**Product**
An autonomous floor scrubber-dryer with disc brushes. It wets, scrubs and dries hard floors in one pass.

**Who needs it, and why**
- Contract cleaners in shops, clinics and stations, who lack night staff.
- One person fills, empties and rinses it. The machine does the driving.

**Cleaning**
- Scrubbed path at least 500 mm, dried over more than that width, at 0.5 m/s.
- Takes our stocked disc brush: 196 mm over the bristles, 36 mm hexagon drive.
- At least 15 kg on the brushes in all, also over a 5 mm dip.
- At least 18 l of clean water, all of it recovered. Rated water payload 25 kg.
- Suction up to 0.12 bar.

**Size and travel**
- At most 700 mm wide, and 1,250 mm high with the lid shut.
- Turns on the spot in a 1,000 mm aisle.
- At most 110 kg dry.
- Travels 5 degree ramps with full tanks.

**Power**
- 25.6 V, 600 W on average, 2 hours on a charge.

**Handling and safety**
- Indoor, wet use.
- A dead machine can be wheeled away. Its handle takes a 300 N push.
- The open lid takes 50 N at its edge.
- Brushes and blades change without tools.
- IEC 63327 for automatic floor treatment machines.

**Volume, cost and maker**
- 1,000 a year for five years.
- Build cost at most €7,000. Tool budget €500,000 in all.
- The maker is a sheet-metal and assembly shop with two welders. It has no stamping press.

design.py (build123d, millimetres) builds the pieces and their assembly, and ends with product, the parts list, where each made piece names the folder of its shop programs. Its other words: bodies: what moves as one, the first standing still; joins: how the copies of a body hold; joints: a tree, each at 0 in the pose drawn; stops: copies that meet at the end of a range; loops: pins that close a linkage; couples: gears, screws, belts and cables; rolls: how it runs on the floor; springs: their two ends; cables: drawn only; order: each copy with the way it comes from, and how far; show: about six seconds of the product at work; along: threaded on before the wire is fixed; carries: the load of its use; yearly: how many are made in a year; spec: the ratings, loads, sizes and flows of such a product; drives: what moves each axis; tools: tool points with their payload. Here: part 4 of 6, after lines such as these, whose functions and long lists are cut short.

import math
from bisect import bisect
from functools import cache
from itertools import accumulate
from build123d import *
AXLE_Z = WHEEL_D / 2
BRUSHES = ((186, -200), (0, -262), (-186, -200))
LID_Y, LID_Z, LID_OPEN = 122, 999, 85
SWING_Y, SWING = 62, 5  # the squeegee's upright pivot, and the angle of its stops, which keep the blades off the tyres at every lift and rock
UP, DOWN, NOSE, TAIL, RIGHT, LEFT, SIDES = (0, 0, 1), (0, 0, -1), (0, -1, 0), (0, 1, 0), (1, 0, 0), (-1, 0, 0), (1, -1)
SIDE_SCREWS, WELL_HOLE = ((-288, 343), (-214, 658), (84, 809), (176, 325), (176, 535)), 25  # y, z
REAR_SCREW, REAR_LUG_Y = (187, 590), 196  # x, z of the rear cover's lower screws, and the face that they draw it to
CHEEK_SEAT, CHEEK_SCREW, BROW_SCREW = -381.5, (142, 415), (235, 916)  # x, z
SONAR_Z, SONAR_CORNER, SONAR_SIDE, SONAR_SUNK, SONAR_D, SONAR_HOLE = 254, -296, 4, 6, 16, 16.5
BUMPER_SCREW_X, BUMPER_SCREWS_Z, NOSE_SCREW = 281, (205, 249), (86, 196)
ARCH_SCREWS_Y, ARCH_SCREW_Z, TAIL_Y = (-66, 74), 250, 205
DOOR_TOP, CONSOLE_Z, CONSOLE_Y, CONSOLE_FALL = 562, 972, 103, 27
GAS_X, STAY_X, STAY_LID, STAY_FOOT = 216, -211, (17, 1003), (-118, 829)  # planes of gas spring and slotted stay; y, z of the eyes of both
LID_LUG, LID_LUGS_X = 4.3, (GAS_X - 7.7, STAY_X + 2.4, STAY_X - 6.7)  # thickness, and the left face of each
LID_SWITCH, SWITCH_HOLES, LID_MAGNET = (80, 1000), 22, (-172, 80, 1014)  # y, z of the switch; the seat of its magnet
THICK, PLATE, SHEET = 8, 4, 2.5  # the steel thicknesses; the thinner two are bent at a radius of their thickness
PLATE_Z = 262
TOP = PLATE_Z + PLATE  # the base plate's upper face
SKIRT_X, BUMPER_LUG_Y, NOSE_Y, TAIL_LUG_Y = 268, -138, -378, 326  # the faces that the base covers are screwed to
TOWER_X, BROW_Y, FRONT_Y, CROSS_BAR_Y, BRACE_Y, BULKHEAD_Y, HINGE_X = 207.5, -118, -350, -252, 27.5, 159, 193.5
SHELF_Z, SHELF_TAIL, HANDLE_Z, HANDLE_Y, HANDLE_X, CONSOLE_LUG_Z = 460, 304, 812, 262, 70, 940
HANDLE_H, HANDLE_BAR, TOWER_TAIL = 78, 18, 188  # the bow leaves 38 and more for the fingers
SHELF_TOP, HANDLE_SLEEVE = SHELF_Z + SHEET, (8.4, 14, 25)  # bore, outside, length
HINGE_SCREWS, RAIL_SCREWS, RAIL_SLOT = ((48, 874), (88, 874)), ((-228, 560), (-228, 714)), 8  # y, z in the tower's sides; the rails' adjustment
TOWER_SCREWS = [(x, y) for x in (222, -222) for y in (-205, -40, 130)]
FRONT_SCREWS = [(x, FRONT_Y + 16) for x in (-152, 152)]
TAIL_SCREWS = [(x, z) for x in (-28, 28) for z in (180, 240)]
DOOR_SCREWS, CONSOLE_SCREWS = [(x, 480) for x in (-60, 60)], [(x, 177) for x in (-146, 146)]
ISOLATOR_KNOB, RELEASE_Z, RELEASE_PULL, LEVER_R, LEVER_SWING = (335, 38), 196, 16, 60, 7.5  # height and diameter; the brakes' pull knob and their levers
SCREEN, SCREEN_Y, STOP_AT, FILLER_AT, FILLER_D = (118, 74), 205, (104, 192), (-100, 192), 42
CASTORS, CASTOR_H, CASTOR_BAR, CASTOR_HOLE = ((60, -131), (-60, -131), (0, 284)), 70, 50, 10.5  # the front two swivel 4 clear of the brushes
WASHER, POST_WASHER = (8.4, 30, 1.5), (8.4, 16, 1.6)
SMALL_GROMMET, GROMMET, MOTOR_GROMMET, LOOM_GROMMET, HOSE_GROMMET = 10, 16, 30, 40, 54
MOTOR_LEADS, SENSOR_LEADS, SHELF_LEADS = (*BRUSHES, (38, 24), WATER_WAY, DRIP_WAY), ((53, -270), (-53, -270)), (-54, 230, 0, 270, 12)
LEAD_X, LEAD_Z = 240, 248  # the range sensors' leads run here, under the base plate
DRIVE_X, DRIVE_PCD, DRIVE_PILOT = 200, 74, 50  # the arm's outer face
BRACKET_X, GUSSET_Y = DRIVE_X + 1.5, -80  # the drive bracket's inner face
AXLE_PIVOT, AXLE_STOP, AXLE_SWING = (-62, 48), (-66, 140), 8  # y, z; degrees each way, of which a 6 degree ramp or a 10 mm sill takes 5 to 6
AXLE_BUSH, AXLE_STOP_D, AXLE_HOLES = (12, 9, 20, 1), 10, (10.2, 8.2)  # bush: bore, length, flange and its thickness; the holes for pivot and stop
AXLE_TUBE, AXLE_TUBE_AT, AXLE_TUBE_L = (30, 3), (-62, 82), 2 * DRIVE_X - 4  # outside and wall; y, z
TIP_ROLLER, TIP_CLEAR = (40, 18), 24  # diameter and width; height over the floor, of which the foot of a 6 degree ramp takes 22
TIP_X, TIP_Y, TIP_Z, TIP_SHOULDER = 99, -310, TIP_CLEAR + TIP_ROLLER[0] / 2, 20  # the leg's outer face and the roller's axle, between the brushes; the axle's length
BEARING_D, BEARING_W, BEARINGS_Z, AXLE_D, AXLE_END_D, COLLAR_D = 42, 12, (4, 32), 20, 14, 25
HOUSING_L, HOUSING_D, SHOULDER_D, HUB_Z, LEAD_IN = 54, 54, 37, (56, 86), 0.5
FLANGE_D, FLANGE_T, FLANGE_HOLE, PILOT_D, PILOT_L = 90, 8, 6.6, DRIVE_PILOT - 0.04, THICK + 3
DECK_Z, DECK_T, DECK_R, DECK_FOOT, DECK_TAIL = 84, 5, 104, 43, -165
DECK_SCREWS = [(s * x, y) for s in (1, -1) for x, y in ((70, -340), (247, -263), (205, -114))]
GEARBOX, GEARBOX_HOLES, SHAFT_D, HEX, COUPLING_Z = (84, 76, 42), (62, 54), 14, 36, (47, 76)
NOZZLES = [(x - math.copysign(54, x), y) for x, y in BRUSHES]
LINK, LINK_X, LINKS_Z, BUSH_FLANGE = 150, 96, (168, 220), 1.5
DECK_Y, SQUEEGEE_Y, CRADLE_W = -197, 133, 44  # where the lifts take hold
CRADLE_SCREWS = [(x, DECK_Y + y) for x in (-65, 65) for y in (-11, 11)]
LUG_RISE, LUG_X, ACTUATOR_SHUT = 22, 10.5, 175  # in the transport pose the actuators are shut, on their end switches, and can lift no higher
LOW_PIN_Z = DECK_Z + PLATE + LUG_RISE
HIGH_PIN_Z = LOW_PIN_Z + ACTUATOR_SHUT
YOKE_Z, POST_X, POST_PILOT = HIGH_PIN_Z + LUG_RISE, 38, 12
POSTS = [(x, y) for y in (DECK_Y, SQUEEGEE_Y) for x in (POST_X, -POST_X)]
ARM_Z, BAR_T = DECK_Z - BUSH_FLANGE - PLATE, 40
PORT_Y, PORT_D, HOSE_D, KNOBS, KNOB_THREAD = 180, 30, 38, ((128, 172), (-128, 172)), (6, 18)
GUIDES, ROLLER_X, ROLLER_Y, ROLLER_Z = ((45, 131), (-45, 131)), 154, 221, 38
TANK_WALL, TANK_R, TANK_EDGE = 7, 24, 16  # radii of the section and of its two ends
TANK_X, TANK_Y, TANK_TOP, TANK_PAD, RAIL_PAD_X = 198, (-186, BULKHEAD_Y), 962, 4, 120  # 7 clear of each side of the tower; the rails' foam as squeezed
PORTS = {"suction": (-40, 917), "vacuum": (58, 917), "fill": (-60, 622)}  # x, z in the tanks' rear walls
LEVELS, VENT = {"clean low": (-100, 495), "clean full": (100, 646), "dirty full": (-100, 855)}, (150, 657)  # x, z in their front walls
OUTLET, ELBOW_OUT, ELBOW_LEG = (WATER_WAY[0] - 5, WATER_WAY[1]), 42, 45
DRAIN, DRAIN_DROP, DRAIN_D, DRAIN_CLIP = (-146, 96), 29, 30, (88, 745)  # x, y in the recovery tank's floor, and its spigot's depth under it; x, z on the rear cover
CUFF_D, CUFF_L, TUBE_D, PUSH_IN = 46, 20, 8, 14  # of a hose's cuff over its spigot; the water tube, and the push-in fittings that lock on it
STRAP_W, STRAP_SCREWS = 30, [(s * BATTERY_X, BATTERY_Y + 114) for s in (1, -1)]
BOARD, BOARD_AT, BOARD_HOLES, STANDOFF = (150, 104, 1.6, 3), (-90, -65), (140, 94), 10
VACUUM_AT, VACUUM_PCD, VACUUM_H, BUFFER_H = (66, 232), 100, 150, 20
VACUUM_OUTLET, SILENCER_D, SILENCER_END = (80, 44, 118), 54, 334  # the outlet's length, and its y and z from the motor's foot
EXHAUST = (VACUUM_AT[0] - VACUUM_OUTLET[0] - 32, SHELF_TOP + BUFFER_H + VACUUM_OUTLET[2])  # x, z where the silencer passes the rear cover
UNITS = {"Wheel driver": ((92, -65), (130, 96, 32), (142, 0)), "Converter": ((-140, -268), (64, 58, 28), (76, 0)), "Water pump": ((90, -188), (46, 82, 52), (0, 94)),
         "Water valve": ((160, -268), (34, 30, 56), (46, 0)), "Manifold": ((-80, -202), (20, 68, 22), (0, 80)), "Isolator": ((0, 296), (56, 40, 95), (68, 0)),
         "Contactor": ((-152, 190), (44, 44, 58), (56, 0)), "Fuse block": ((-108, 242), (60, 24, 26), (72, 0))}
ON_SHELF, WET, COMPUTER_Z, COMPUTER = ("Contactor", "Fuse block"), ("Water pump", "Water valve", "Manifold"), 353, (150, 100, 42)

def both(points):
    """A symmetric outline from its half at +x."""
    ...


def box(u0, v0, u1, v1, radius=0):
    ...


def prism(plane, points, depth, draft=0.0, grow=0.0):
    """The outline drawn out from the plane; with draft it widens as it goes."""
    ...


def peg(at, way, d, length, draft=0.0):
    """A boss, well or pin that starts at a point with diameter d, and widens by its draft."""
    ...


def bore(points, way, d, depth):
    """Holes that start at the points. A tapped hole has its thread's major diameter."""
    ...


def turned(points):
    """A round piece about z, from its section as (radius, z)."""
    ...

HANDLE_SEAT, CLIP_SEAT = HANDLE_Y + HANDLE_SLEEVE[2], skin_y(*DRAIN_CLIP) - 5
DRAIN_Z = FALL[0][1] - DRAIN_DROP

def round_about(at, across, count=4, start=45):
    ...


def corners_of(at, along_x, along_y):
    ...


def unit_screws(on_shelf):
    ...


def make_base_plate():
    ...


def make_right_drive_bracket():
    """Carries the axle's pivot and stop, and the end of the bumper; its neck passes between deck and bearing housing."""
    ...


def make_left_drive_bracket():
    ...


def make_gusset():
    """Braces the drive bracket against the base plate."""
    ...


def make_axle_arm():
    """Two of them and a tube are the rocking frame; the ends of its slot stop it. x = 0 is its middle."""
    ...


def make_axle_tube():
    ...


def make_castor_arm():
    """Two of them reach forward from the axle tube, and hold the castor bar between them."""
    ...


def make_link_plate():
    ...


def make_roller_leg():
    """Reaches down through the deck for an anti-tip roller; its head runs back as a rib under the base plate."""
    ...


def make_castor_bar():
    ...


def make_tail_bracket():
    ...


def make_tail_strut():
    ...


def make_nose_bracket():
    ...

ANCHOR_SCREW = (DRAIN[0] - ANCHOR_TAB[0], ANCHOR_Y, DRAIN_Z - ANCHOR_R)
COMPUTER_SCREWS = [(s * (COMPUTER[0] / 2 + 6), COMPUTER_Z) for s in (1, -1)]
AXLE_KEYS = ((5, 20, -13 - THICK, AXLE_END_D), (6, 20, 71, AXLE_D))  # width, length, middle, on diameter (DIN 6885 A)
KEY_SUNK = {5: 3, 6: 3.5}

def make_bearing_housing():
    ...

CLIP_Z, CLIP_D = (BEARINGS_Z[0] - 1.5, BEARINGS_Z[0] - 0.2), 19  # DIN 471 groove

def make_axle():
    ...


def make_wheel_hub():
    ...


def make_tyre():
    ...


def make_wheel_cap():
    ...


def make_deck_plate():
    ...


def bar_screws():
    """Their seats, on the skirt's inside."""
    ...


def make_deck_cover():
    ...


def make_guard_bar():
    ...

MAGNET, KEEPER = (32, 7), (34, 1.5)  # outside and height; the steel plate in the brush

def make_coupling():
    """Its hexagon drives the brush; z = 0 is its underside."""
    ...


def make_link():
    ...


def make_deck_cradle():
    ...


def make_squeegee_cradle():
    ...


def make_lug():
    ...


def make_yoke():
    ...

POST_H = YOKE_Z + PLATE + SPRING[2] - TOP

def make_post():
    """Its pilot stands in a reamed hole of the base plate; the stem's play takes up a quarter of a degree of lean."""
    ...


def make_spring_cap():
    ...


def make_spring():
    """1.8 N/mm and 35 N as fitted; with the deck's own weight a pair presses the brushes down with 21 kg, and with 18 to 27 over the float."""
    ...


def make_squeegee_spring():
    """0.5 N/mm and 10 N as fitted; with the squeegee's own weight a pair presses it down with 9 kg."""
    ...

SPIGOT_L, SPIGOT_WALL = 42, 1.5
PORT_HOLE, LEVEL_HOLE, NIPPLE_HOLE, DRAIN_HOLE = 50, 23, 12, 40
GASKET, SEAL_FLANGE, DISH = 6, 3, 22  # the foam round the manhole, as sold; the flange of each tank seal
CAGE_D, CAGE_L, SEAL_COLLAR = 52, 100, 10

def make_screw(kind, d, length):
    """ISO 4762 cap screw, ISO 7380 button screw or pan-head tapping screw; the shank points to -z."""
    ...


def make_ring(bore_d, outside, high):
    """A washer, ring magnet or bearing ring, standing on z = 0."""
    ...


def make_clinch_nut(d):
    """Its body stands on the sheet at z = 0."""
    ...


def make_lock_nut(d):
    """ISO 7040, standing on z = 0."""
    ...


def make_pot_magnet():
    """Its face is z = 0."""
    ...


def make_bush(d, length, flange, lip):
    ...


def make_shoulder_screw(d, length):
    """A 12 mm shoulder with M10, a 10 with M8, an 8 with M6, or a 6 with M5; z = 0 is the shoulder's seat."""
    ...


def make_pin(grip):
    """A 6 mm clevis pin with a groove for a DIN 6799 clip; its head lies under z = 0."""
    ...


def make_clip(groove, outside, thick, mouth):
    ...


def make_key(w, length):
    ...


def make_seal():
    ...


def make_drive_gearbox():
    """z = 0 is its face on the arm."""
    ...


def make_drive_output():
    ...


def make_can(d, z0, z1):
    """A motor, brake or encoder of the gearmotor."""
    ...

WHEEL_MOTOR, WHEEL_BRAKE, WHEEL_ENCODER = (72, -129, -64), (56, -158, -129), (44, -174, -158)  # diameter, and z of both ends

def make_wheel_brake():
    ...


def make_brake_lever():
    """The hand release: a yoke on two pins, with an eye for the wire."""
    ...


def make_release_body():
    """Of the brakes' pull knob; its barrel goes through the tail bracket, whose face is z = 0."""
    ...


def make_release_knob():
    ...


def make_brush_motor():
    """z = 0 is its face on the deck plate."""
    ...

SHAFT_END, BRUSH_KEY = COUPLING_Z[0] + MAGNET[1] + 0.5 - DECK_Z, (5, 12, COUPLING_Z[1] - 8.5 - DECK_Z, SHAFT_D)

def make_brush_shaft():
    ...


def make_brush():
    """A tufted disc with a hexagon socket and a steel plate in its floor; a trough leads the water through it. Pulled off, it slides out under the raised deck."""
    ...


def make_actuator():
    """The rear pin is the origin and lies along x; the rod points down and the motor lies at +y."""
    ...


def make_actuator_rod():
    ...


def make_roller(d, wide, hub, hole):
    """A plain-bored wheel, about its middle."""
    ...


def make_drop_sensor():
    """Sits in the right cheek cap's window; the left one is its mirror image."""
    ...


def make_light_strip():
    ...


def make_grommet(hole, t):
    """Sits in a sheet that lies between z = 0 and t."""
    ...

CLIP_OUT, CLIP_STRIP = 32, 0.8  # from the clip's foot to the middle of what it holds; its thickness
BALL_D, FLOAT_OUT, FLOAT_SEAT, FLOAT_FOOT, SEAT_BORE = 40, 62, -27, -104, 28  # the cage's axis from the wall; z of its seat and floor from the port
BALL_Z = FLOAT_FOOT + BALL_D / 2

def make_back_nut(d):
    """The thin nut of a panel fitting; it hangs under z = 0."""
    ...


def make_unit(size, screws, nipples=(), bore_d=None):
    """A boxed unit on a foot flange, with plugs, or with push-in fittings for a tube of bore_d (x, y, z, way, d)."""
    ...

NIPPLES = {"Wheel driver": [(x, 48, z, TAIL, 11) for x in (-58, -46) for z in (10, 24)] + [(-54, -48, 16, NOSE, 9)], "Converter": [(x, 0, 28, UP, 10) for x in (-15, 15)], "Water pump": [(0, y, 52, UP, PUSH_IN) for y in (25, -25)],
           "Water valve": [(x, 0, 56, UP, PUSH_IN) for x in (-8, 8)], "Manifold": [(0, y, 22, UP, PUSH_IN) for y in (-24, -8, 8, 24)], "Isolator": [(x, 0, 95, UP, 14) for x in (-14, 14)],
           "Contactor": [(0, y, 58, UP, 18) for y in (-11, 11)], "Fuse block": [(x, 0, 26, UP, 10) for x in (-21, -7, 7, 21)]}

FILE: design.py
def make_vacuum_motor():
    """Stands on its buffers at z = 0, with its inlet upward and its outlet to the left, into the silencer."""
    long, y, z = VACUUM_OUTLET
    with BuildPart() as motor:
        add(turned([(0, 0), (58, 0), (58, 8), (40, 8), (40, 85), (65, 88, 6), (65, VACUUM_H, 10), (HOSE_D / 2, VACUUM_H), (HOSE_D / 2, VACUUM_H + 25), (0, VACUUM_H + 25)]))
        add(peg((0, y, z), LEFT, HOSE_D, long))
        add([peg((0, 0, 98), UP, 120, 44), peg((0, 0, VACUUM_H), UP, 32, 30), peg((-15, y, z), LEFT, HOSE_D - 5, long), peg((0, 0, 20), UP, 8.1, 80)], mode=Mode.SUBTRACT)
        add(bore([(*p, 140) for p in [(0, 0), *round_about((0, 0), 21, 6)]], UP, 9.5, 12), mode=Mode.SUBTRACT)  # finger guard
        add(bore([(*p, 0) for p in round_about((0, 0), VACUUM_PCD, 3, 180)], UP, 6.6, 8), mode=Mode.SUBTRACT)
    return motor.part


def make_vacuum_fan():
    with BuildPart() as fan:
        add(turned([(0, 20.1), (4, 20.1), (4, 118), (52, 118), (52, 119.5), (8, 119.5), (5, 130), (0, 130)]))
        with BuildSketch(Plane.XY.offset(119.5)):
            with PolarLocations(33, 9):
                Rectangle(40, 1.2, rotation=40)
        extrude(amount=20)
    return fan.part


def make_buffer():
    with BuildPart() as buffer:
        add(turned([(0, 6), (3, 6), (3, 0), (10, 0), (10, BUFFER_H), (3, BUFFER_H), (3, BUFFER_H + 18), (0, BUFFER_H + 18)]))
    return buffer.part


def make_silencer():
    """Its rubber mouth, toward +x, grips the motor's outlet; the wet air leaves through a grille outside the rear cover."""
    r, long, mouth = SILENCER_D / 2, SILENCER_END - VACUUM_AT[1] - VACUUM_OUTLET[1], VACUUM_AT[0] - VACUUM_OUTLET[0] - EXHAUST[0]
    with BuildPart() as silencer:
        add([turned([(0, -r), (r, -r, 6), (r, long, 4), (0, long)]), peg((0, 0, 0), RIGHT, HOSE_D + 8, mouth + 15)])
        add([peg((0, 0, 4 - r), UP, SILENCER_D - 10, long + r - 7), peg((0, 0, 0), RIGHT, 30, mouth), peg((mouth, 0, 0), RIGHT, HOSE_D - 2, 15)], mode=Mode.SUBTRACT)
        add(bore([(*p, long - 5) for p in [(0, 0), *round_about((0, 0), 30, 8)]], UP, 9.5, 6), mode=Mode.SUBTRACT)
    return silencer.part


def make_elbow():
    """A push-in tank elbow: its flange lies on the seal at z = 0, a barb catches behind the seal, and its hose end points to -y."""
    r, barb = HOSE_D / 2, -SEAL_FLANGE - TANK_WALL - SEAL_COLLAR
    with BuildPart() as elbow:
        add(turned([(0, barb - 23), (r - 1, barb - 23), (r, barb - 21), (r, barb - 3), (r + 0.6, barb), (r, barb), (r, 0), (27, 0), (27, 4), (r + 1, 4), (r + 1, ELBOW_OUT + 20, 12), (0, ELBOW_OUT + 20)]))
        add(peg((0, 0, ELBOW_OUT), (0, -1, 0), HOSE_D, ELBOW_LEG))
        add([peg((0, 0, barb - 23), UP, 32.5, ELBOW_OUT + 33 - barb), peg((0, 0, ELBOW_OUT), (0, -1, 0), 32, ELBOW_LEG)], mode=Mode.SUBTRACT)
    return elbow.part


def make_level_switch():
    with BuildPart() as switch:
        add(turned([(0, -64), (7.5, -64, 3), (7.5, -29), (4, -26), (8.5, -14), (8, -14), (8, 0), (13, 0), (13, 5), (5, 5), (5, 13), (0, 13)]))
    return switch.part


NIPPLE_L = 22


def make_tank_nipple():
    """For an 8 mm tube; spin-welded into the tank's wall, which lies under z = 0."""
    with BuildPart() as outlet:
        add(turned([(2.5, -TANK_WALL), (NIPPLE_HOLE / 2, -TANK_WALL), (NIPPLE_HOLE / 2, 0), (10, 0), (10, 4), (6, 4), (6, 9), (4, 9), (4, NIPPLE_L), (2.5, NIPPLE_L)]))
    return outlet.part


def make_nozzle():
    """Its 0.8 mm jet, behind a drip stop that opens at 0.3 bar, shares the water evenly among the brushes."""
    with BuildPart() as nozzle:
        with BuildSketch():
            RegularPolygon(5.5, 6, major_radius=False)
        extrude(amount=5)
        add([peg((0, 0, 0), DOWN, 8, 12), peg((0, 0, 5), UP, PUSH_IN, 15)])
        add([peg((0, 0, 7), UP, TUBE_D, 13), peg((0, 0, -10), UP, 4, 17), peg((0, 0, -12), UP, 0.8, 2)], mode=Mode.SUBTRACT)
    return nozzle.part


def make_filler():
    r = FILLER_D / 2
    with BuildPart() as neck:
        add(turned([(16, -45), (HOSE_D / 2, -45), (HOSE_D / 2, -12), (r, -10), (r, 0), (27, 0), (27, 3), (r, 3), (r, 12), (16, 12)]))
    return neck.part


def make_filler_cap():
    with BuildPart() as cap:
        add(turned([(FILLER_D / 2, 4), (25, 4), (25, 16, 2), (0, 16), (0, 12), (FILLER_D / 2, 12)]))
    return cap.part


def make_screen():
    with BuildPart() as screen:
        with BuildSketch():
            RectangleRounded(SCREEN[0] + 12, SCREEN[1] + 12, 6)
        extrude(amount=4)
        add(prism(Plane.XY, box(-SCREEN[0] / 2, -SCREEN[1] / 2, SCREEN[0] / 2, SCREEN[1] / 2, 3), -22))
        with Locations((0, 0, 4)):
            Box(108, 65, 1, mode=Mode.SUBTRACT)
    return screen.part


def make_lid_switch():
    """A sealed reed switch, which the magnet in the shut lid closes."""
    with BuildPart() as switch:
        with BuildSketch():
            RectangleRounded(32, 16, 2)
            with GridLocations(SWITCH_HOLES, 0, 2, 1):
                Circle(1.7, mode=Mode.SUBTRACT)
        extrude(amount=5)
    return switch.part


def make_breather():
    """Ends the clean tank's vent tube above the filler; its nipple points to -y."""
    with BuildPart() as breather:
        with BuildSketch():
            RectangleRounded(32, 16, 2)
            with GridLocations(SWITCH_HOLES, 0, 2, 1):
                Circle(1.7, mode=Mode.SUBTRACT)
        extrude(amount=5)
        add([peg((0, 0, 5), UP, 14, 14), peg((0, 0, 12), NOSE, 8, 20)])
        add([peg((0, 0, 8), UP, 8, 11), peg((0, 0, 12), NOSE, 5, 20)], mode=Mode.SUBTRACT)
    return breather.part


def make_handle():
    """A bow handle; z = 0 is the underside of its feet."""
    with BuildPart() as handle:
        add(prism(Plane.XZ.offset(-10), both([(HANDLE_X + 11, 12), (HANDLE_X + 11, HANDLE_H, 24)]), 20))
        add(prism(Plane.XZ.offset(-10), both([(HANDLE_X - 11, 0), (HANDLE_X - 11, HANDLE_H - HANDLE_BAR, 10)]), 20), mode=Mode.SUBTRACT)
        for s in (1, -1):
            add(peg((s * HANDLE_X, 0, 0), UP, 24, 14))
            add([peg((s * HANDLE_X, 0, 0), UP, 8.6, 12), peg((s * HANDLE_X, 0, 12), UP, 14, HANDLE_H)], mode=Mode.SUBTRACT)
    return handle.part


# ================================================================ catalogue units
STEM_CASTOR_D = 50  # wheel diameter
STEM_CASTOR_W = 20  # tread width
STEM_CASTOR_H = 70  # height from the floor to the head's top
STEM_CASTOR_OFF = 16  # axle's distance from the swivel axis
STEM_CASTOR_HEAD = 40  # swivel head diameter
STEM_CASTOR_CUP = 4  # height of the head's fixed cup
STEM_CASTOR_T = 3  # sheet thickness of the fork
STEM_CASTOR_KING = 14  # diameter of the king pin
STEM_CASTOR_STEM = 10  # stem diameter, 0 for a bolt hole
STEM_CASTOR_STEML = 22  # stem length above the head, 0 for a bolt hole
STEM_CASTOR_PITCH = 1.5  # thread pitch, 0 for a plain stem or a bolt hole
STEM_CASTOR_HOLE = 0  # bolt hole through the head, 0 for a stem
STEM_CASTOR_HUB = 24  # room between the fork's legs, the hub's length
STEM_CASTOR_AXLE = 8  # axle diameter
STEM_CASTOR_BRAKE = 0  # 1 with a brake pedal, 0 without
STEM_CASTOR_REACH = 41  # farthest reach behind the swivel axis: the wheel or the pedal


def make_stem_castor_head():
    down = (Align.CENTER, Align.CENTER, Align.MAX)
    with BuildPart() as head:
        Cylinder(STEM_CASTOR_HEAD / 2, STEM_CASTOR_CUP, align=down)
        fillet(head.edges().sort_by(Axis.Z)[-1], STEM_CASTOR_CUP * 0.5)
        Cylinder(STEM_CASTOR_KING / 2, STEM_CASTOR_CUP + STEM_CASTOR_T + 2.4, align=down)
        with Locations((0, 0, -STEM_CASTOR_CUP - STEM_CASTOR_T - 0.4)):
            Cylinder(STEM_CASTOR_KING / 2 + 2.5, 2, align=down)  # the king pin's riveted end, under the fork
        if STEM_CASTOR_HOLE:
            Cylinder(STEM_CASTOR_HOLE / 2, 3 * STEM_CASTOR_H, mode=Mode.SUBTRACT)
        else:
            Cylinder(STEM_CASTOR_STEM / 2, STEM_CASTOR_STEML, align=(Align.CENTER, Align.CENTER, Align.MIN))
            chamfer(head.edges().sort_by(Axis.Z)[-1], 1)
            if not STEM_CASTOR_PITCH:  # groove of the spring ring
                with Locations((0, 0, STEM_CASTOR_STEML * 0.7)):
                    Torus(STEM_CASTOR_STEM / 2 + 0.4, 1, mode=Mode.SUBTRACT)
    return head.part


def make_stem_castor_fork():
    top = -STEM_CASTOR_CUP - 0.2
    axle = STEM_CASTOR_D / 2 - STEM_CASTOR_H
    with BuildPart() as fork:
        with BuildSketch(Plane.XY.offset(top)):
            Circle(STEM_CASTOR_HEAD / 2)
            Rectangle(STEM_CASTOR_HEAD * 0.7, STEM_CASTOR_HUB + 2 * STEM_CASTOR_T)
        extrude(amount=-STEM_CASTOR_T)
        for s in (-1, 1):  # the legs trail back to the axle
            with BuildSketch(Plane.XZ.offset(s * (STEM_CASTOR_HUB + STEM_CASTOR_T) / 2)):
                with Locations((0, top - STEM_CASTOR_T / 2)):
                    Rectangle(STEM_CASTOR_HEAD * 0.7, STEM_CASTOR_T)
                with Locations((STEM_CASTOR_OFF, axle)):
                    Circle(STEM_CASTOR_AXLE * 1.3)
                make_hull()
            extrude(amount=STEM_CASTOR_T / 2, both=True)
        if STEM_CASTOR_BRAKE:  # the pedal lies over the wheel, drawn released
            with BuildSketch(Plane.XZ):
                with Locations((STEM_CASTOR_OFF, axle)):
                    Circle(STEM_CASTOR_D / 2 + 4.5)
                    Circle(STEM_CASTOR_D / 2 + 2, mode=Mode.SUBTRACT)
                    with Locations((0, STEM_CASTOR_D / 2)):
                        Rectangle(STEM_CASTOR_D * 0.54, STEM_CASTOR_D * 0.3, mode=Mode.INTERSECT)
                with Locations((STEM_CASTOR_REACH, axle + STEM_CASTOR_D * 0.42 + 1.5)):
                    Rectangle(STEM_CASTOR_REACH - STEM_CASTOR_OFF - STEM_CASTOR_D * 0.25, 3, align=(Align.MAX, Align.MIN))
            extrude(amount=STEM_CASTOR_HUB / 2, both=True)
        with Locations(Location((STEM_CASTOR_OFF, 0, axle), (90, 0, 0))):
            Cylinder(STEM_CASTOR_AXLE / 2, STEM_CASTOR_HUB + 2 * STEM_CASTOR_T)
            Cylinder(STEM_CASTOR_AXLE * 0.85, STEM_CASTOR_HUB + 2 * STEM_CASTOR_T + STEM_CASTOR_AXLE * 0.8)  # axle heads
            Cylinder(STEM_CASTOR_AXLE * 0.85, STEM_CASTOR_HUB, mode=Mode.SUBTRACT)
            Cylinder(STEM_CASTOR_AXLE / 2, STEM_CASTOR_HUB)
        Cylinder(STEM_CASTOR_KING / 2 + 0.1, 2 * (STEM_CASTOR_CUP + STEM_CASTOR_T + 0.2), mode=Mode.SUBTRACT)
    return fork.part


def make_stem_castor_wheel():
    with BuildPart() as wheel:
        with Locations(Location((STEM_CASTOR_OFF, 0, STEM_CASTOR_D / 2 - STEM_CASTOR_H), (90, 0, 0))):
            Cylinder(STEM_CASTOR_D / 2, STEM_CASTOR_W)
            fillet(wheel.edges().filter_by(GeomType.CIRCLE), STEM_CASTOR_W * 0.2)
            Cylinder(STEM_CASTOR_D * 0.37, STEM_CASTOR_W, mode=Mode.SUBTRACT)
            Cylinder(STEM_CASTOR_D * 0.37, STEM_CASTOR_W * 0.5)  # the wheel's web, set in from the tread
            Cylinder(STEM_CASTOR_AXLE * 1.15, STEM_CASTOR_HUB - 0.4)
            Cylinder(STEM_CASTOR_AXLE / 2 + 0.1, STEM_CASTOR_HUB, mode=Mode.SUBTRACT)
    return wheel.part


GAS_SPRING_EYES_L = 365  # length extended, between the eyes' middles
GAS_SPRING_EYES_STROKE = 150  # stroke
GAS_SPRING_EYES_ROD = 6  # rod diameter
GAS_SPRING_EYES_TUBE = 15  # tube diameter
GAS_SPRING_EYES_BODY = 180  # tube length
GAS_SPRING_EYES_PIN = 6.1  # hole in the eye
GAS_SPRING_EYES_EYE = 12  # eye's outer diameter
GAS_SPRING_EYES_T = 6  # eye's thickness
GAS_SPRING_EYES_END = 16  # eye's middle to its shoulder


def gas_spring_eyes_helper(x, way):
    with BuildPart() as eye:  # a flat eye at x, its neck pointing along way
        Cylinder(GAS_SPRING_EYES_EYE / 2, GAS_SPRING_EYES_T)
        with Locations((way * (GAS_SPRING_EYES_END - 3) / 2, 0, 0)):
            Box(GAS_SPRING_EYES_END - 3, 0.8 * GAS_SPRING_EYES_EYE, GAS_SPRING_EYES_T)
        with Locations(Location((way * (GAS_SPRING_EYES_END - 1.5), 0, 0), (0, 90, 0))):
            Cylinder(0.45 * GAS_SPRING_EYES_EYE, 3)  # the round shoulder
        Cylinder(GAS_SPRING_EYES_PIN / 2, GAS_SPRING_EYES_T, mode=Mode.SUBTRACT)
    return eye.part.moved(Location((x, 0, 0)))


def make_gas_spring_eyes_tube():
    with BuildPart() as tube:
        with Locations(Location((GAS_SPRING_EYES_END, 0, 0), (0, 90, 0))):
            Cylinder(GAS_SPRING_EYES_TUBE / 2, GAS_SPRING_EYES_BODY, align=(Align.CENTER, Align.CENTER, Align.MIN))
        fillet(tube.faces().sort_by(Axis.X)[0].edges(), 0.2 * GAS_SPRING_EYES_TUBE)
        fillet(tube.faces().sort_by(Axis.X)[-1].edges(), 0.1 * GAS_SPRING_EYES_TUBE)
        with Locations(Location((GAS_SPRING_EYES_END + GAS_SPRING_EYES_BODY - 0.6 * GAS_SPRING_EYES_TUBE, 0, 0), (0, 90, 0))):
            Torus(GAS_SPRING_EYES_TUBE / 2 + 0.6, 1.2, mode=Mode.SUBTRACT)  # the groove rolled in to hold the rod's guide
        with Locations(Location((GAS_SPRING_EYES_END + GAS_SPRING_EYES_BODY, 0, 0), (0, 90, 0))):
            Cylinder(GAS_SPRING_EYES_ROD / 2 + 0.1, GAS_SPRING_EYES_BODY - 6, align=(Align.CENTER, Align.CENTER, Align.MAX), mode=Mode.SUBTRACT)
        add(gas_spring_eyes_helper(0, 1))
    return tube.part


def make_gas_spring_eyes_rod():
    with BuildPart() as rod:
        with Locations(Location((GAS_SPRING_EYES_L - GAS_SPRING_EYES_END, 0, 0), (0, 90, 0))):
            Cylinder(GAS_SPRING_EYES_ROD / 2, GAS_SPRING_EYES_L - 2 * GAS_SPRING_EYES_END - 8 - GAS_SPRING_EYES_STROKE, align=(Align.CENTER, Align.CENTER, Align.MAX))  # its inner end stops short of the tube's end when pushed in
        add(gas_spring_eyes_helper(GAS_SPRING_EYES_L, -1))
    return rod.part


EMERGENCY_STOP_D = 22  # threaded body in the hole
EMERGENCY_STOP_COLLAR = 29.5  # collar diameter
EMERGENCY_STOP_COLLAR_H = 11  # collar height
EMERGENCY_STOP_HEAD = 40  # mushroom head diameter
EMERGENCY_STOP_HEAD_H = 19  # head height
EMERGENCY_STOP_RISE = 39  # head's top above the panel, without a key
EMERGENCY_STOP_TRAVEL = 5  # travel to the latch
EMERGENCY_STOP_KEY_D = 0  # lock barrel in the head, 0 for twist release
EMERGENCY_STOP_PANEL = 2  # panel thickness that it is drawn for
EMERGENCY_STOP_MAX_PANEL = 5  # thickest panel
EMERGENCY_STOP_NUT = 29  # fixing ring diameter
EMERGENCY_STOP_NUT_H = 6  # fixing ring height
EMERGENCY_STOP_DEEP = 47  # depth behind the panel's front, without solder tabs
EMERGENCY_STOP_BLOCK_W = 10  # width of one contact block
EMERGENCY_STOP_BLOCK_L = 38  # length of the contact blocks
EMERGENCY_STOP_BLOCKS = 2  # contact blocks side by side
EMERGENCY_STOP_SCREW = 5.5  # head of a terminal screw, turned from behind (0: solder tabs)
EMERGENCY_STOP_TERM_W = 0  # solder tab's width (0: screw terminals)
EMERGENCY_STOP_TERM_T = 0  # solder tab's thickness
EMERGENCY_STOP_TERM_L = 0  # solder tab's length


def make_emergency_stop_body():
    with BuildPart() as body:
        Cylinder(EMERGENCY_STOP_COLLAR / 2, EMERGENCY_STOP_COLLAR_H, align=(Align.CENTER, Align.CENTER, Align.MIN))
        fillet(body.edges().group_by(Axis.Z)[-1], 1.2)
        Cylinder(EMERGENCY_STOP_D / 2, EMERGENCY_STOP_MAX_PANEL + EMERGENCY_STOP_NUT_H + 2, rotation=(180, 0, 0), align=(Align.CENTER, Align.CENTER, Align.MIN))
        with Locations((0, 0, EMERGENCY_STOP_COLLAR_H)):
            Cylinder(0.41 * EMERGENCY_STOP_D + 0.15, 2 * EMERGENCY_STOP_TRAVEL + 2, mode=Mode.SUBTRACT)  # the head's stem slides here
    return body.part


def make_emergency_stop_head():
    with BuildPart() as head:
        with Locations((0, 0, EMERGENCY_STOP_RISE - EMERGENCY_STOP_HEAD_H / 2)):
            Cylinder(EMERGENCY_STOP_HEAD / 2, EMERGENCY_STOP_HEAD_H)
        fillet(head.edges().group_by(Axis.Z)[-1], 0.5 * EMERGENCY_STOP_HEAD_H)
        fillet(head.edges().group_by(Axis.Z)[0], 1.5)
        with Locations((0, 0, EMERGENCY_STOP_COLLAR_H - 0.8)):
            Cylinder(0.41 * EMERGENCY_STOP_D, EMERGENCY_STOP_RISE - EMERGENCY_STOP_COLLAR_H - 2, align=(Align.CENTER, Align.CENTER, Align.MIN))
        if EMERGENCY_STOP_KEY_D:
            with Locations((0, 0, EMERGENCY_STOP_RISE - 1)):
                Cylinder(EMERGENCY_STOP_KEY_D / 2, 5, align=(Align.CENTER, Align.CENTER, Align.MIN))
            with Locations((0, 0, EMERGENCY_STOP_RISE + 4)):
                Box(2, 0.55 * EMERGENCY_STOP_KEY_D, 6, mode=Mode.SUBTRACT)  # keyway
        else:
            with BuildSketch(Plane.XY.offset(EMERGENCY_STOP_RISE)):  # arrows that show the way to turn
                for a in (0, 120, 240):
                    SlotArc(CenterArc((0, 0), 0.19 * EMERGENCY_STOP_HEAD, a, 60), 0.035 * EMERGENCY_STOP_HEAD)
                    with Locations(Location((0.19 * EMERGENCY_STOP_HEAD * math.cos(math.radians(a)), 0.19 * EMERGENCY_STOP_HEAD * math.sin(math.radians(a)), 0), (0, 0, a + 30))):
                        RegularPolygon(0.07 * EMERGENCY_STOP_HEAD, 3)
            extrude(amount=-0.7, mode=Mode.SUBTRACT)
    return head.part


def make_emergency_stop_nut():
    with BuildPart() as nut:
        with Locations((0, 0, -EMERGENCY_STOP_PANEL - EMERGENCY_STOP_NUT_H / 2)):
            Cylinder(EMERGENCY_STOP_NUT / 2, EMERGENCY_STOP_NUT_H)
            with PolarLocations(EMERGENCY_STOP_NUT / 2, 12):
                Cylinder(0.05 * EMERGENCY_STOP_NUT, EMERGENCY_STOP_NUT_H, mode=Mode.SUBTRACT)
            Cylinder(EMERGENCY_STOP_D / 2, EMERGENCY_STOP_NUT_H, mode=Mode.SUBTRACT)
    return nut.part


def make_emergency_stop_contacts():
    top = -EMERGENCY_STOP_MAX_PANEL - EMERGENCY_STOP_NUT_H - 2
    with BuildPart() as contacts:
        with Locations((0, 0, top - 3)):
            Box(EMERGENCY_STOP_COLLAR, EMERGENCY_STOP_COLLAR, 6)  # coupling on the body's end
        fillet(contacts.edges().filter_by(Axis.Z), 2)
        with Locations((0, 0, (top - 6 - EMERGENCY_STOP_DEEP) / 2)):
            with GridLocations(EMERGENCY_STOP_BLOCK_W, 0, EMERGENCY_STOP_BLOCKS, 1):
                Box(EMERGENCY_STOP_BLOCK_W - 0.3, EMERGENCY_STOP_BLOCK_L, EMERGENCY_STOP_DEEP + top - 6)
        if EMERGENCY_STOP_SCREW:
            with GridLocations(EMERGENCY_STOP_BLOCK_W, EMERGENCY_STOP_BLOCK_L, EMERGENCY_STOP_BLOCKS, 2):
                with Locations((0, 0, 8 - EMERGENCY_STOP_DEEP)):
                    Box(4.5, 12, 4.5, mode=Mode.SUBTRACT)  # the wire goes in at the block's end
            with GridLocations(EMERGENCY_STOP_BLOCK_W, EMERGENCY_STOP_BLOCK_L - 10, EMERGENCY_STOP_BLOCKS, 2):
                with Locations((0, 0, -EMERGENCY_STOP_DEEP)):
                    Cylinder(EMERGENCY_STOP_SCREW / 2 + 0.5, 6, mode=Mode.SUBTRACT)
                with Locations((0, 0, 2.2 - EMERGENCY_STOP_DEEP)):
                    Cylinder(EMERGENCY_STOP_SCREW / 2, 2.4)  # terminal screw, sunk
                with Locations((0, 0, 1 - EMERGENCY_STOP_DEEP)):
                    Box(EMERGENCY_STOP_SCREW, 1, 1.6, mode=Mode.SUBTRACT)
        else:
            with Locations((0, 0, -EMERGENCY_STOP_DEEP - EMERGENCY_STOP_TERM_L / 2)):
                with GridLocations(EMERGENCY_STOP_BLOCK_W, EMERGENCY_STOP_BLOCK_L - 1.6 * EMERGENCY_STOP_TERM_W, EMERGENCY_STOP_BLOCKS, 2):
                    Box(EMERGENCY_STOP_TERM_W, EMERGENCY_STOP_TERM_T, EMERGENCY_STOP_TERM_L)
    return contacts.part


EXTERNAL_CIRCLIP_T = 1.2  # ring thickness
EXTERNAL_CIRCLIP_LUG = 4  # height of the lugs, across the ring
EXTERNAL_CIRCLIP_B = 2.6  # ring's width opposite the gap
EXTERNAL_CIRCLIP_HOLE = 2  # plier holes
EXTERNAL_CIRCLIP_WIDE = 4  # width of a lug, along the ring
EXTERNAL_CIRCLIP_GROOVE = 19  # groove diameter
EXTERNAL_CIRCLIP_GAP = 3.6  # gap between the lugs, fitted


def make_external_circlip_ring():
    inner = EXTERNAL_CIRCLIP_GROOVE / 2  # it sits on the groove's floor
    across = EXTERNAL_CIRCLIP_GAP / 2 + EXTERNAL_CIRCLIP_WIDE / 2  # from the middle to a plier hole
    with BuildPart() as ring:
        with BuildSketch() as flat:
            with Locations((0, 0.2 * EXTERNAL_CIRCLIP_B)):
                Circle(inner + 0.8 * EXTERNAL_CIRCLIP_B)  # off centre: the ring thins towards its lugs
            with Locations((-across, -0.6 * inner), (across, -0.6 * inner)):
                Rectangle(EXTERNAL_CIRCLIP_WIDE, inner + EXTERNAL_CIRCLIP_LUG, align=(Align.CENTER, Align.MAX))
            Circle(inner + EXTERNAL_CIRCLIP_LUG, mode=Mode.INTERSECT)
            Circle(inner, mode=Mode.SUBTRACT)
            Rectangle(EXTERNAL_CIRCLIP_GAP, inner + 2 * EXTERNAL_CIRCLIP_LUG, align=(Align.CENTER, Align.MAX), mode=Mode.SUBTRACT)
            fillet(flat.vertices(), 0.15 * EXTERNAL_CIRCLIP_B)
            down = math.sqrt((inner + EXTERNAL_CIRCLIP_LUG - EXTERNAL_CIRCLIP_HOLE) ** 2 - across**2)
            with Locations((-across, -down), (across, -down)):
                Circle(EXTERNAL_CIRCLIP_HOLE / 2, mode=Mode.SUBTRACT)  # for the pliers
        extrude(amount=EXTERNAL_CIRCLIP_T)
    return ring.part


# ================================================================ places
def at(point, way=UP, across=None):
    """Puts a piece's origin at the point, with its z along way."""
    return Location(Plane(point, across, way) if across else Plane(point, z_dir=way))


DRIVES = [at((s * DRIVE_X, 0, AXLE_Z), (s, 0, 0), UP) for s in SIDES]
GEARMOTORS = [drive * Pos(0, 0, -THICK) for drive in DRIVES]
BRAKE_LEVERS = [motor * Rot(0, 0, -45 * s) for motor, s in zip(GEARMOTORS, SIDES)]  # they point up and back
AXLE_PIVOTS, AXLE_STOPS = ([at((s * BRACKET_X, *p), (-s, 0, 0)) for s in SIDES] for p in (AXLE_PIVOT, AXLE_STOP))
TIP_AXLES = [at((s * TIP_X, TIP_Y, TIP_Z), (s, 0, 0)) for s in SIDES]
RELEASE, MAIN_SWITCH = at((0, TAIL_LUG_Y, RELEASE_Z), TAIL), at((0, UNITS["Isolator"][0][1] + UNITS["Isolator"][1][1] / 2, ISOLATOR_KNOB[0]), TAIL, RIGHT)
TRAILING = [Pos(*p, CASTOR_H) * Rot(0, 0, 90) for p in CASTORS]
SPINDLES = [Pos(*p, DECK_Z) for p in BRUSHES]
LIFTS = (("deck", DECK_Y, 1), ("squeegee", SQUEEGEE_Y, -1))  # name, y, and the way to the links' fixed ends
LINKS = [(name, s, y, y + way * LINK, z) for name, y, way in LIFTS for z in LINKS_Z for s in SIDES]
PIVOTS = [at((s * LINK_X, y, z), (s, 0, 0)) for _, s, moving, fixed, z in LINKS for y in (fixed, moving)]
SWING_PIVOTS = [at((*p, DECK_Z), DOWN) for p in ((0, SWING_Y), *GUIDES)]
ROLLER_PIVOTS = [at((s * ROLLER_X, ROLLER_Y, ROLLER_Z), (s, 0, 0)) for s in SIDES]
LID_PIVOTS = [at((s * HINGE_X, LID_Y, LID_Z), (s, 0, 0)) for s in SIDES]
PINS = [at((-LUG_X - PLATE, y, z), (1, 0, 0)) for _, y, _ in LIFTS for z in (LOW_PIN_Z, HIGH_PIN_Z)]
PIN_GRIP, GAS_GRIP, STAY_GRIP = 2 * (LUG_X + PLATE) + 0.3, GAS_X + GAS_SPRING_EYES_T / 2 - LID_LUGS_X[0] + 0.3, LID_LUGS_X[1] + LID_LUG - LID_LUGS_X[2] + 0.3
STAY_WAY = Vector(0, STAY_LID[0] - STAY_FOOT[0], STAY_LID[1] - STAY_FOOT[1]).normalized()
GAS_SPRING, GAS_PIN, STAY_PIN = at((GAS_X, *STAY_LID), RIGHT, -STAY_WAY), at((LID_LUGS_X[0], *STAY_LID), RIGHT, NOSE), at((LID_LUGS_X[1] + LID_LUG, *STAY_LID), LEFT, NOSE)
GAS_PIVOT, STAY_PIVOT = (at((s * TOWER_X, *STAY_FOOT), (s, 0, 0)) for s in SIDES)
LID_FITTINGS = [at((s * (HINGE_X - PLATE), *LID_SWITCH), (-s, 0, 0), (0, -s, 0)) for s in SIDES]  # the breather on the right, the switch on the left
VACUUM_Z = SHELF_TOP + BUFFER_H
PORT_SEALS = [at((x, TANK_Y[1], z), TAIL, RIGHT if name == "fill" else LEFT) for name, (x, z) in PORTS.items()]
LEVEL_SEALS = [at((x, TANK_Y[0], z), NOSE) for x, z in LEVELS.values()]
BASKET_AT, FLOAT_AT = (Vector(x, TANK_Y[1] - TANK_WALL, z) for x, z in (PORTS["suction"], PORTS["vacuum"]))
BALL_AT, HOSE_CLIP = FLOAT_AT + Vector(0, -FLOAT_OUT, BALL_Z), at((DRAIN_CLIP[0], CLIP_SEAT, DRAIN_CLIP[1]), TAIL, RIGHT)
HOSE_Y = TANK_Y[1] + SEAL_FLANGE + ELBOW_OUT
SPIGOTS = {"suction": ((PORTS["suction"][0], HOSE_Y, PORTS["suction"][1] - ELBOW_LEG), DOWN), "vacuum": ((PORTS["vacuum"][0], HOSE_Y, PORTS["vacuum"][1] - ELBOW_LEG), DOWN),
           "fill": ((PORTS["fill"][0], HOSE_Y, PORTS["fill"][1] + ELBOW_LEG), UP), "motor": ((*VACUUM_AT, VACUUM_Z + VACUUM_H + 25), UP),
           "filler": ((*FILLER_AT, CONSOLE_Z - 45), DOWN), "squeegee": ((0, PORT_Y, ARM_Z + PLATE + SPIGOT_L), UP)}
DRAIN_SPIGOT, DRAIN_END = (DRAIN[0], DRAIN[1] + ELBOW_LEG, DRAIN_Z), (DRAIN_CLIP[0], CLIP_SEAT + CLIP_OUT, DRAIN_CLIP[1] - 10)
CLAMPED = [at(DRAIN_SPIGOT, TAIL, LEFT), at(*SPIGOTS["fill"], TAIL), at(*SPIGOTS["filler"], TAIL)]  # the cuffs that carry water; the vacuum draws the others on
UNIT_AT = {name: Pos(*p, SHELF_TOP if name in ON_SHELF else TOP) for name, (p, _, _) in UNITS.items()}
BOARD_Z = TOP + STANDOFF
HANDS = (("Right", 1), ("Left", -1))

# Clinch nuts by thread: the sheet, the place on its far face, and the way that the nut's body points
CLINCHED = {4: [("Shelf", (*p, SHELF_Z), DOWN) for p in unit_screws(True)] + [("Front bracket", (x, FRONT_Y, z), NOSE) for x, z in COMPUTER_SCREWS],
            5: [*(("Deck plate", (*p, DECK_Z - DECK_T), DOWN) for p in DECK_SCREWS),
                *(("Base plate", (s * (SKIRT_X - PLATE), y, ARCH_SCREW_Z), (-s, 0, 0)) for s in SIDES for y in ARCH_SCREWS_Y),
                *((f"{hand} drive bracket", (s * BUMPER_SCREW_X, BUMPER_LUG_Y + PLATE, z), TAIL) for hand, s in HANDS for z in BUMPER_SCREWS_Z),
                *(("Nose bracket", (s * NOSE_SCREW[0], NOSE_Y + PLATE, NOSE_SCREW[1]), TAIL) for s in SIDES),
                *(("Tail bracket", (x, TAIL_LUG_Y - PLATE, z), NOSE) for x, z in TAIL_SCREWS),
                *((f"{hand} tower side", (s * (TOWER_X - SHEET), y, z), (-s, 0, 0)) for hand, s in HANDS for y, z in SIDE_SCREWS),
                *((f"{hand} tower side", (s * BROW_SCREW[0], BROW_Y + SHEET, BROW_SCREW[1]), TAIL) for hand, s in HANDS),
                *((f"{hand} tower side", (s * REAR_SCREW[0], REAR_LUG_Y - SHEET, REAR_SCREW[1]), NOSE) for hand, s in HANDS),
                *(("Shelf", (x, SHELF_TAIL - SHEET, z), NOSE) for x, z in DOOR_SCREWS),
                *(("Bulkhead", (*p, CONSOLE_LUG_Z - PLATE), DOWN) for p in CONSOLE_SCREWS),
                *(("Front bracket", (s * CHEEK_SCREW[0], FRONT_Y + SHEET, CHEEK_SCREW[1]), TAIL) for s in SIDES),
                *(("Front bracket", (*p, TOP + SHEET), UP) for p in FRONT_SCREWS),
                *((f"{hand} hinge bracket", (s * (HINGE_X - PLATE), LID_Y, LID_Z), (-s, 0, 0)) for hand, s in HANDS),
                *((f"Tank rail-{k}", (s * (TOWER_X - 2 * SHEET), *p), (-s, 0, 0)) for k, p in enumerate(RAIL_SCREWS, 1) for s in SIDES)],
            6: [*(("Base plate", (*p, PLATE_Z), DOWN) for p in TOWER_SCREWS + STRAP_SCREWS), ("Hose lug", Vector(ANCHOR_SCREW) - Vector(0, 0, PLATE), DOWN),
                *((f"{hand} hinge bracket", (s * (TOWER_X - SHEET - PLATE), *p), (-s, 0, 0)) for hand, s in HANDS for p in HINGE_SCREWS)],
            8: [("Handle bracket", (s * HANDLE_X, HANDLE_Y - PLATE, HANDLE_Z), NOSE) for s in SIDES]}


def behind(places, t=PLATE):
    """The nuts of screws that stand at these places on a sheet."""
    return [place * Pos(0, 0, -t) * Rot(180, 0, 0) for place in places]


if __name__ == "__main__":
    button, cap = cache(lambda d, length: make_screw("button", d, length)), cache(lambda d, length: make_screw("cap", d, length))
    tapping, tapping_small, bush, pivot, clip = make_screw("tapping", 4.2, 16), make_screw("tapping", 3.5, 13), make_bush(8, 5.5, 15, BUSH_FLANGE), make_shoulder_screw(8, 6), make_clip(5, 11, 0.7, 4.1)
    nut, washer = {d: make_lock_nut(d) for d in (5, 6, 8, 10)}, make_ring(*WASHER)
    unit = {name: UNIT_AT[name] * make_unit(size, screws, NIPPLES[name], TUBE_D if name in WET else None) for name, (_, size, screws) in UNITS.items() if name != "Isolator"}
    link_plate, lug, link, yoke, post, spring, spring_cap = make_link_plate(), make_lug(), make_link(), make_yoke(), make_post(), make_spring(), make_spring_cap()
    light, drop_sensor, tank_nipple = make_light_strip(), make_drop_sensor(), make_tank_nipple()
    copy = lambda piece, places: [place * piece for place in places]
    assembly = Compound(children=[
        make_base_plate(),  # Base plate-1
        make_right_drive_bracket(),  # Right drive bracket-1
        make_left_drive_bracket(),  # Left drive bracket-1
        *copy(make_gusset(), [Pos(0, GUSSET_Y, 0) * Rot(0, 0, 90 - 90 * s) for s in SIDES]),  # Gusset
        *copy(link_plate, [Pos(LINK_X - PLATE, 0, 0), Pos(-LINK_X, 0, 0)]),  # Link plate
        *copy(make_roller_leg(), [Pos(TIP_X - THICK, 0, 0), Pos(-TIP_X, 0, 0)]),  # Roller leg
        *copy(make_roller(*TIP_ROLLER, TIP_SHOULDER - 0.4, 10.1), [p * Pos(0, 0, TIP_SHOULDER / 2) for p in TIP_AXLES]),  # Anti-tip roller
        *copy(make_shoulder_screw(10, TIP_SHOULDER), TIP_AXLES),  # Anti-tip axle with thread lock
        make_tail_bracket(),  # Tail bracket-1
        make_tail_strut(),  # Tail strut-1
        make_nose_bracket(),  # Nose bracket-1
        *copy(make_clinch_nut(4), [at(p, way) for _, p, way in CLINCHED[4]]),  # M4 clinch nut
        *copy(make_clinch_nut(5), [at(p, way) for _, p, way in CLINCHED[5]]),  # M5 clinch nut
        *copy(make_clinch_nut(6), [at(p, way) for _, p, way in CLINCHED[6]]),  # M6 clinch nut
        *copy(make_clinch_nut(8), [at(p, way) for _, p, way in CLINCHED[8]]),  # M8 clinch nut
        *copy(make_grommet(GROMMET, PLATE), [Pos(*p, PLATE_Z) for p in NOZZLES[::2]] + [at((s * LEAD_X, BUMPER_LUG_Y + PLATE, LEAD_Z), NOSE) for s in SIDES]),  # Grommet
        *copy(make_grommet(MOTOR_GROMMET, PLATE), [Pos(*p, PLATE_Z) for p in MOTOR_LEADS]),  # Motor grommet
        *copy(make_grommet(LOOM_GROMMET, PLATE), [Pos(*p, PLATE_Z) for p in SENSOR_LEADS]),  # Loom grommet
        *copy(make_grommet(SMALL_GROMMET, PLATE), [at((s * (SKIRT_X - PLATE), SONAR_SIDE, LEAD_Z), (s, 0, 0)) for s in SIDES]),  # Small grommet
        *copy(make_stem_castor_head(), TRAILING),  # Castor head
        *copy(make_stem_castor_fork(), TRAILING),  # Castor fork
        *copy(make_stem_castor_wheel(), TRAILING),  # Castor wheel
        *copy(nut[10], [Pos(*p, CASTOR_H + t) for p, t in zip(CASTORS, (THICK, THICK, PLATE))]),  # Castor nut
        *copy(make_axle_arm(), [Pos(s * (DRIVE_X - THICK / 2), 0, 0) for s in SIDES]),  # Axle arm
        at((-AXLE_TUBE_L / 2, *AXLE_TUBE_AT), RIGHT) * make_axle_tube(),  # Axle tube-1
        *copy(make_castor_arm(), [Pos(LINK_X - PLATE, 0, 0), Pos(-LINK_X, 0, 0)]),  # Castor arm
        make_castor_bar(),  # Castor bar-1
        *copy(make_bush(*AXLE_BUSH), [at((s * (DRIVE_X + AXLE_BUSH[3]), *AXLE_PIVOT), (-s, 0, 0)) for s in SIDES]),  # Axle bush
        *copy(make_shoulder_screw(AXLE_BUSH[0], 10), AXLE_PIVOTS),  # Axle pivot
        *copy(nut[10], behind(AXLE_PIVOTS)),  # Axle nut
        *copy(make_shoulder_screw(AXLE_STOP_D, 10), AXLE_STOPS),  # Axle stop
        *copy(nut[8], behind(AXLE_STOPS)),  # Axle stop nut
        *copy(make_drive_gearbox(), GEARMOTORS),  # Wheel gearbox
        *copy(make_drive_output(), GEARMOTORS),  # Wheel gearbox output
        *copy(make_can(*WHEEL_MOTOR), GEARMOTORS),  # Wheel motor
        *copy(make_wheel_brake(), GEARMOTORS),  # Wheel brake
        *copy(make_brake_lever(), BRAKE_LEVERS),  # Brake lever
        *copy(make_can(*WHEEL_ENCODER), GEARMOTORS),  # Wheel encoder
        RELEASE * make_release_body(),  # Brake release-1
        RELEASE * make_release_knob(),  # Brake release knob-1
        RELEASE * Pos(0, 0, -PLATE) * make_back_nut(SONAR_D),  # Brake release nut-1
        *copy(make_bearing_housing(), DRIVES),  # Bearing housing
        *copy(cap(6, 25), [d * Pos(*p, FLANGE_T) for d in DRIVES for p in round_about((0, 0), DRIVE_PCD)]),  # Housing screw with thread lock
        *copy(make_ring(27.2, BEARING_D, BEARING_W), [d * Pos(0, 0, z) for d in DRIVES for z in BEARINGS_Z]),  # Bearing outer ring
        *copy(make_ring(AXLE_D, 27, BEARING_W), [d * Pos(0, 0, z) for d in DRIVES for z in BEARINGS_Z]),  # Bearing inner ring
        *copy(make_seal(), [d * Pos(0, 0, HOUSING_L - 7.5) for d in DRIVES]),  # Axle seal
        *copy(make_axle(), DRIVES),  # Axle
        *copy(make_external_circlip_ring(), [d * Pos(0, 0, CLIP_Z[0] + 0.05) for d in DRIVES]),  # Circlip
        *copy(make_key(*AXLE_KEYS[0][:2]), [d * Pos(AXLE_END_D / 2 - KEY_SUNK[5], 0, AXLE_KEYS[0][2]) for d in DRIVES]),  # Gearbox key
        *copy(make_key(*AXLE_KEYS[1][:2]), [d * Pos(AXLE_D / 2 - KEY_SUNK[6], 0, AXLE_KEYS[1][2]) for d in DRIVES]),  # Wheel key
        *copy(make_wheel_hub(), DRIVES),  # Wheel hub
        *copy(make_tyre(), DRIVES),  # Tyre
        *copy(make_wheel_cap(), [d * Pos(0, 0, HUB_Z[1]) for d in DRIVES]),  # Wheel cap
        *copy(washer, [d * Pos(0, 0, HUB_Z[1] + SHEET) for d in DRIVES]),  # Wheel washer
        *copy(cap(8, 20), [d * Pos(0, 0, HUB_Z[1] + SHEET + WASHER[2]) for d in DRIVES]),  # Wheel screw with thread lock
        make_deck_plate(),  # Deck plate-1
        make_deck_cover(),  # Deck cover-1
        make_guard_bar(),  # Guard bar-1
        *copy(tapping_small, [at(p, TAIL) for p in bar_screws()]),  # Guard screw
        *copy(button(5, 10), [Pos(*p, DECK_Z + 3) for p in DECK_SCREWS]),  # Deck cover screw
        *copy(make_brush_motor(), SPINDLES),  # Brush gearmotor
        *copy(make_brush_shaft(), SPINDLES),  # Brush shaft
        *copy(cap(5, 12), [at((*p, DECK_Z - DECK_T), DOWN) for b in BRUSHES for p in corners_of(b, *GEARBOX_HOLES)]),  # Gearmotor screw with thread lock
        *copy(make_key(*BRUSH_KEY[:2]), [s * Pos(SHAFT_D / 2 - KEY_SUNK[5], 0, BRUSH_KEY[2]) for s in SPINDLES]),  # Brush key
        *copy(make_coupling(), [Pos(*p, COUPLING_Z[0]) for p in BRUSHES]),  # Coupling
        *copy(make_pot_magnet(), [Pos(*p, COUPLING_Z[0]) for p in BRUSHES]),  # Magnet
        *copy(button(5, 12), [at((*p, COUPLING_Z[0] + MAGNET[1] / 2), DOWN) for p in BRUSHES]),  # Coupling screw with thread lock
        *copy(make_brush(), [Pos(*p) for p in BRUSHES]),  # Brush
        *copy(make_ring(12, *KEEPER), [Pos(*p, COUPLING_Z[0] - KEEPER[1]) for p in BRUSHES]),  # Brush keeper
        *copy(make_nozzle(), [Pos(*p, DECK_Z) for p in NOZZLES]),  # Nozzle
        *copy(make_back_nut(8), [Pos(*p, DECK_Z - DECK_T) for p in NOZZLES]),  # Nozzle nut
        make_deck_cradle(),  # Deck cradle-1
        *copy(button(6, 16), [Pos(*p, DECK_Z + PLATE) for p in CRADLE_SCREWS]),  # Cradle screw
        *copy(nut[6], [at((*p, DECK_Z - DECK_T), DOWN) for p in CRADLE_SCREWS]),  # Cradle nut
        make_squeegee_cradle(),  # Squeegee cradle-1
        *copy(lug, [at((x, y, z), (1, 0, 0), (0, way, 0)) for _, y, _ in LIFTS for z, way in ((DECK_Z + PLATE, 1), (YOKE_Z, -1)) for x in (LUG_X, -LUG_X - PLATE)]),  # Lug
        *copy(link, [at((s * (LINK_X + BUSH_FLANGE), (a + b) / 2, z), (s, 0, 0), TAIL) for _, s, a, b, z in LINKS]),  # Link
        *copy(bush, PIVOTS),  # Link bush
        *copy(pivot, PIVOTS),  # Link pivot
        *copy(nut[6], behind(PIVOTS)),  # Link nut
        *copy(make_actuator(), [Pos(0, y, HIGH_PIN_Z) * Rot(0, 0, 90 - 90 * way) for _, y, way in LIFTS]),  # Actuator
        *copy(make_actuator_rod(), [Pos(0, y, LOW_PIN_Z) for _, y, _ in LIFTS]),  # Actuator rod
        *copy(make_pin(PIN_GRIP), PINS),  # Actuator pin
        *copy(clip, [p * Pos(0, 0, PIN_GRIP + 0.025) for p in PINS]),  # Actuator clip
        *copy(yoke, [Pos(0, y, YOKE_Z) for _, y, _ in LIFTS]),  # Yoke
        *copy(make_bush(10, 15, 18, 1), [Pos(*p, YOKE_Z - 1) for p in POSTS]),  # Yoke bush
        *copy(post, [Pos(*p, TOP) for p in POSTS]),  # Post
        *copy(make_ring(*POST_WASHER), [at((*p, PLATE_Z), DOWN) for p in POSTS]),  # Post washer
        *copy(button(8, 12), [at((*p, PLATE_Z - POST_WASHER[2]), DOWN) for p in POSTS]),  # Post screw with thread lock
        *copy(spring, [Pos(*p, YOKE_Z + PLATE) for p in POSTS[:2]]),  # Spring
        *copy(make_squeegee_spring(), [Pos(*p, YOKE_Z + PLATE) for p in POSTS[2:]]),  # Squeegee spring
        *copy(spring_cap, [Pos(*p, TOP + POST_H) for p in POSTS]),  # Spring cap
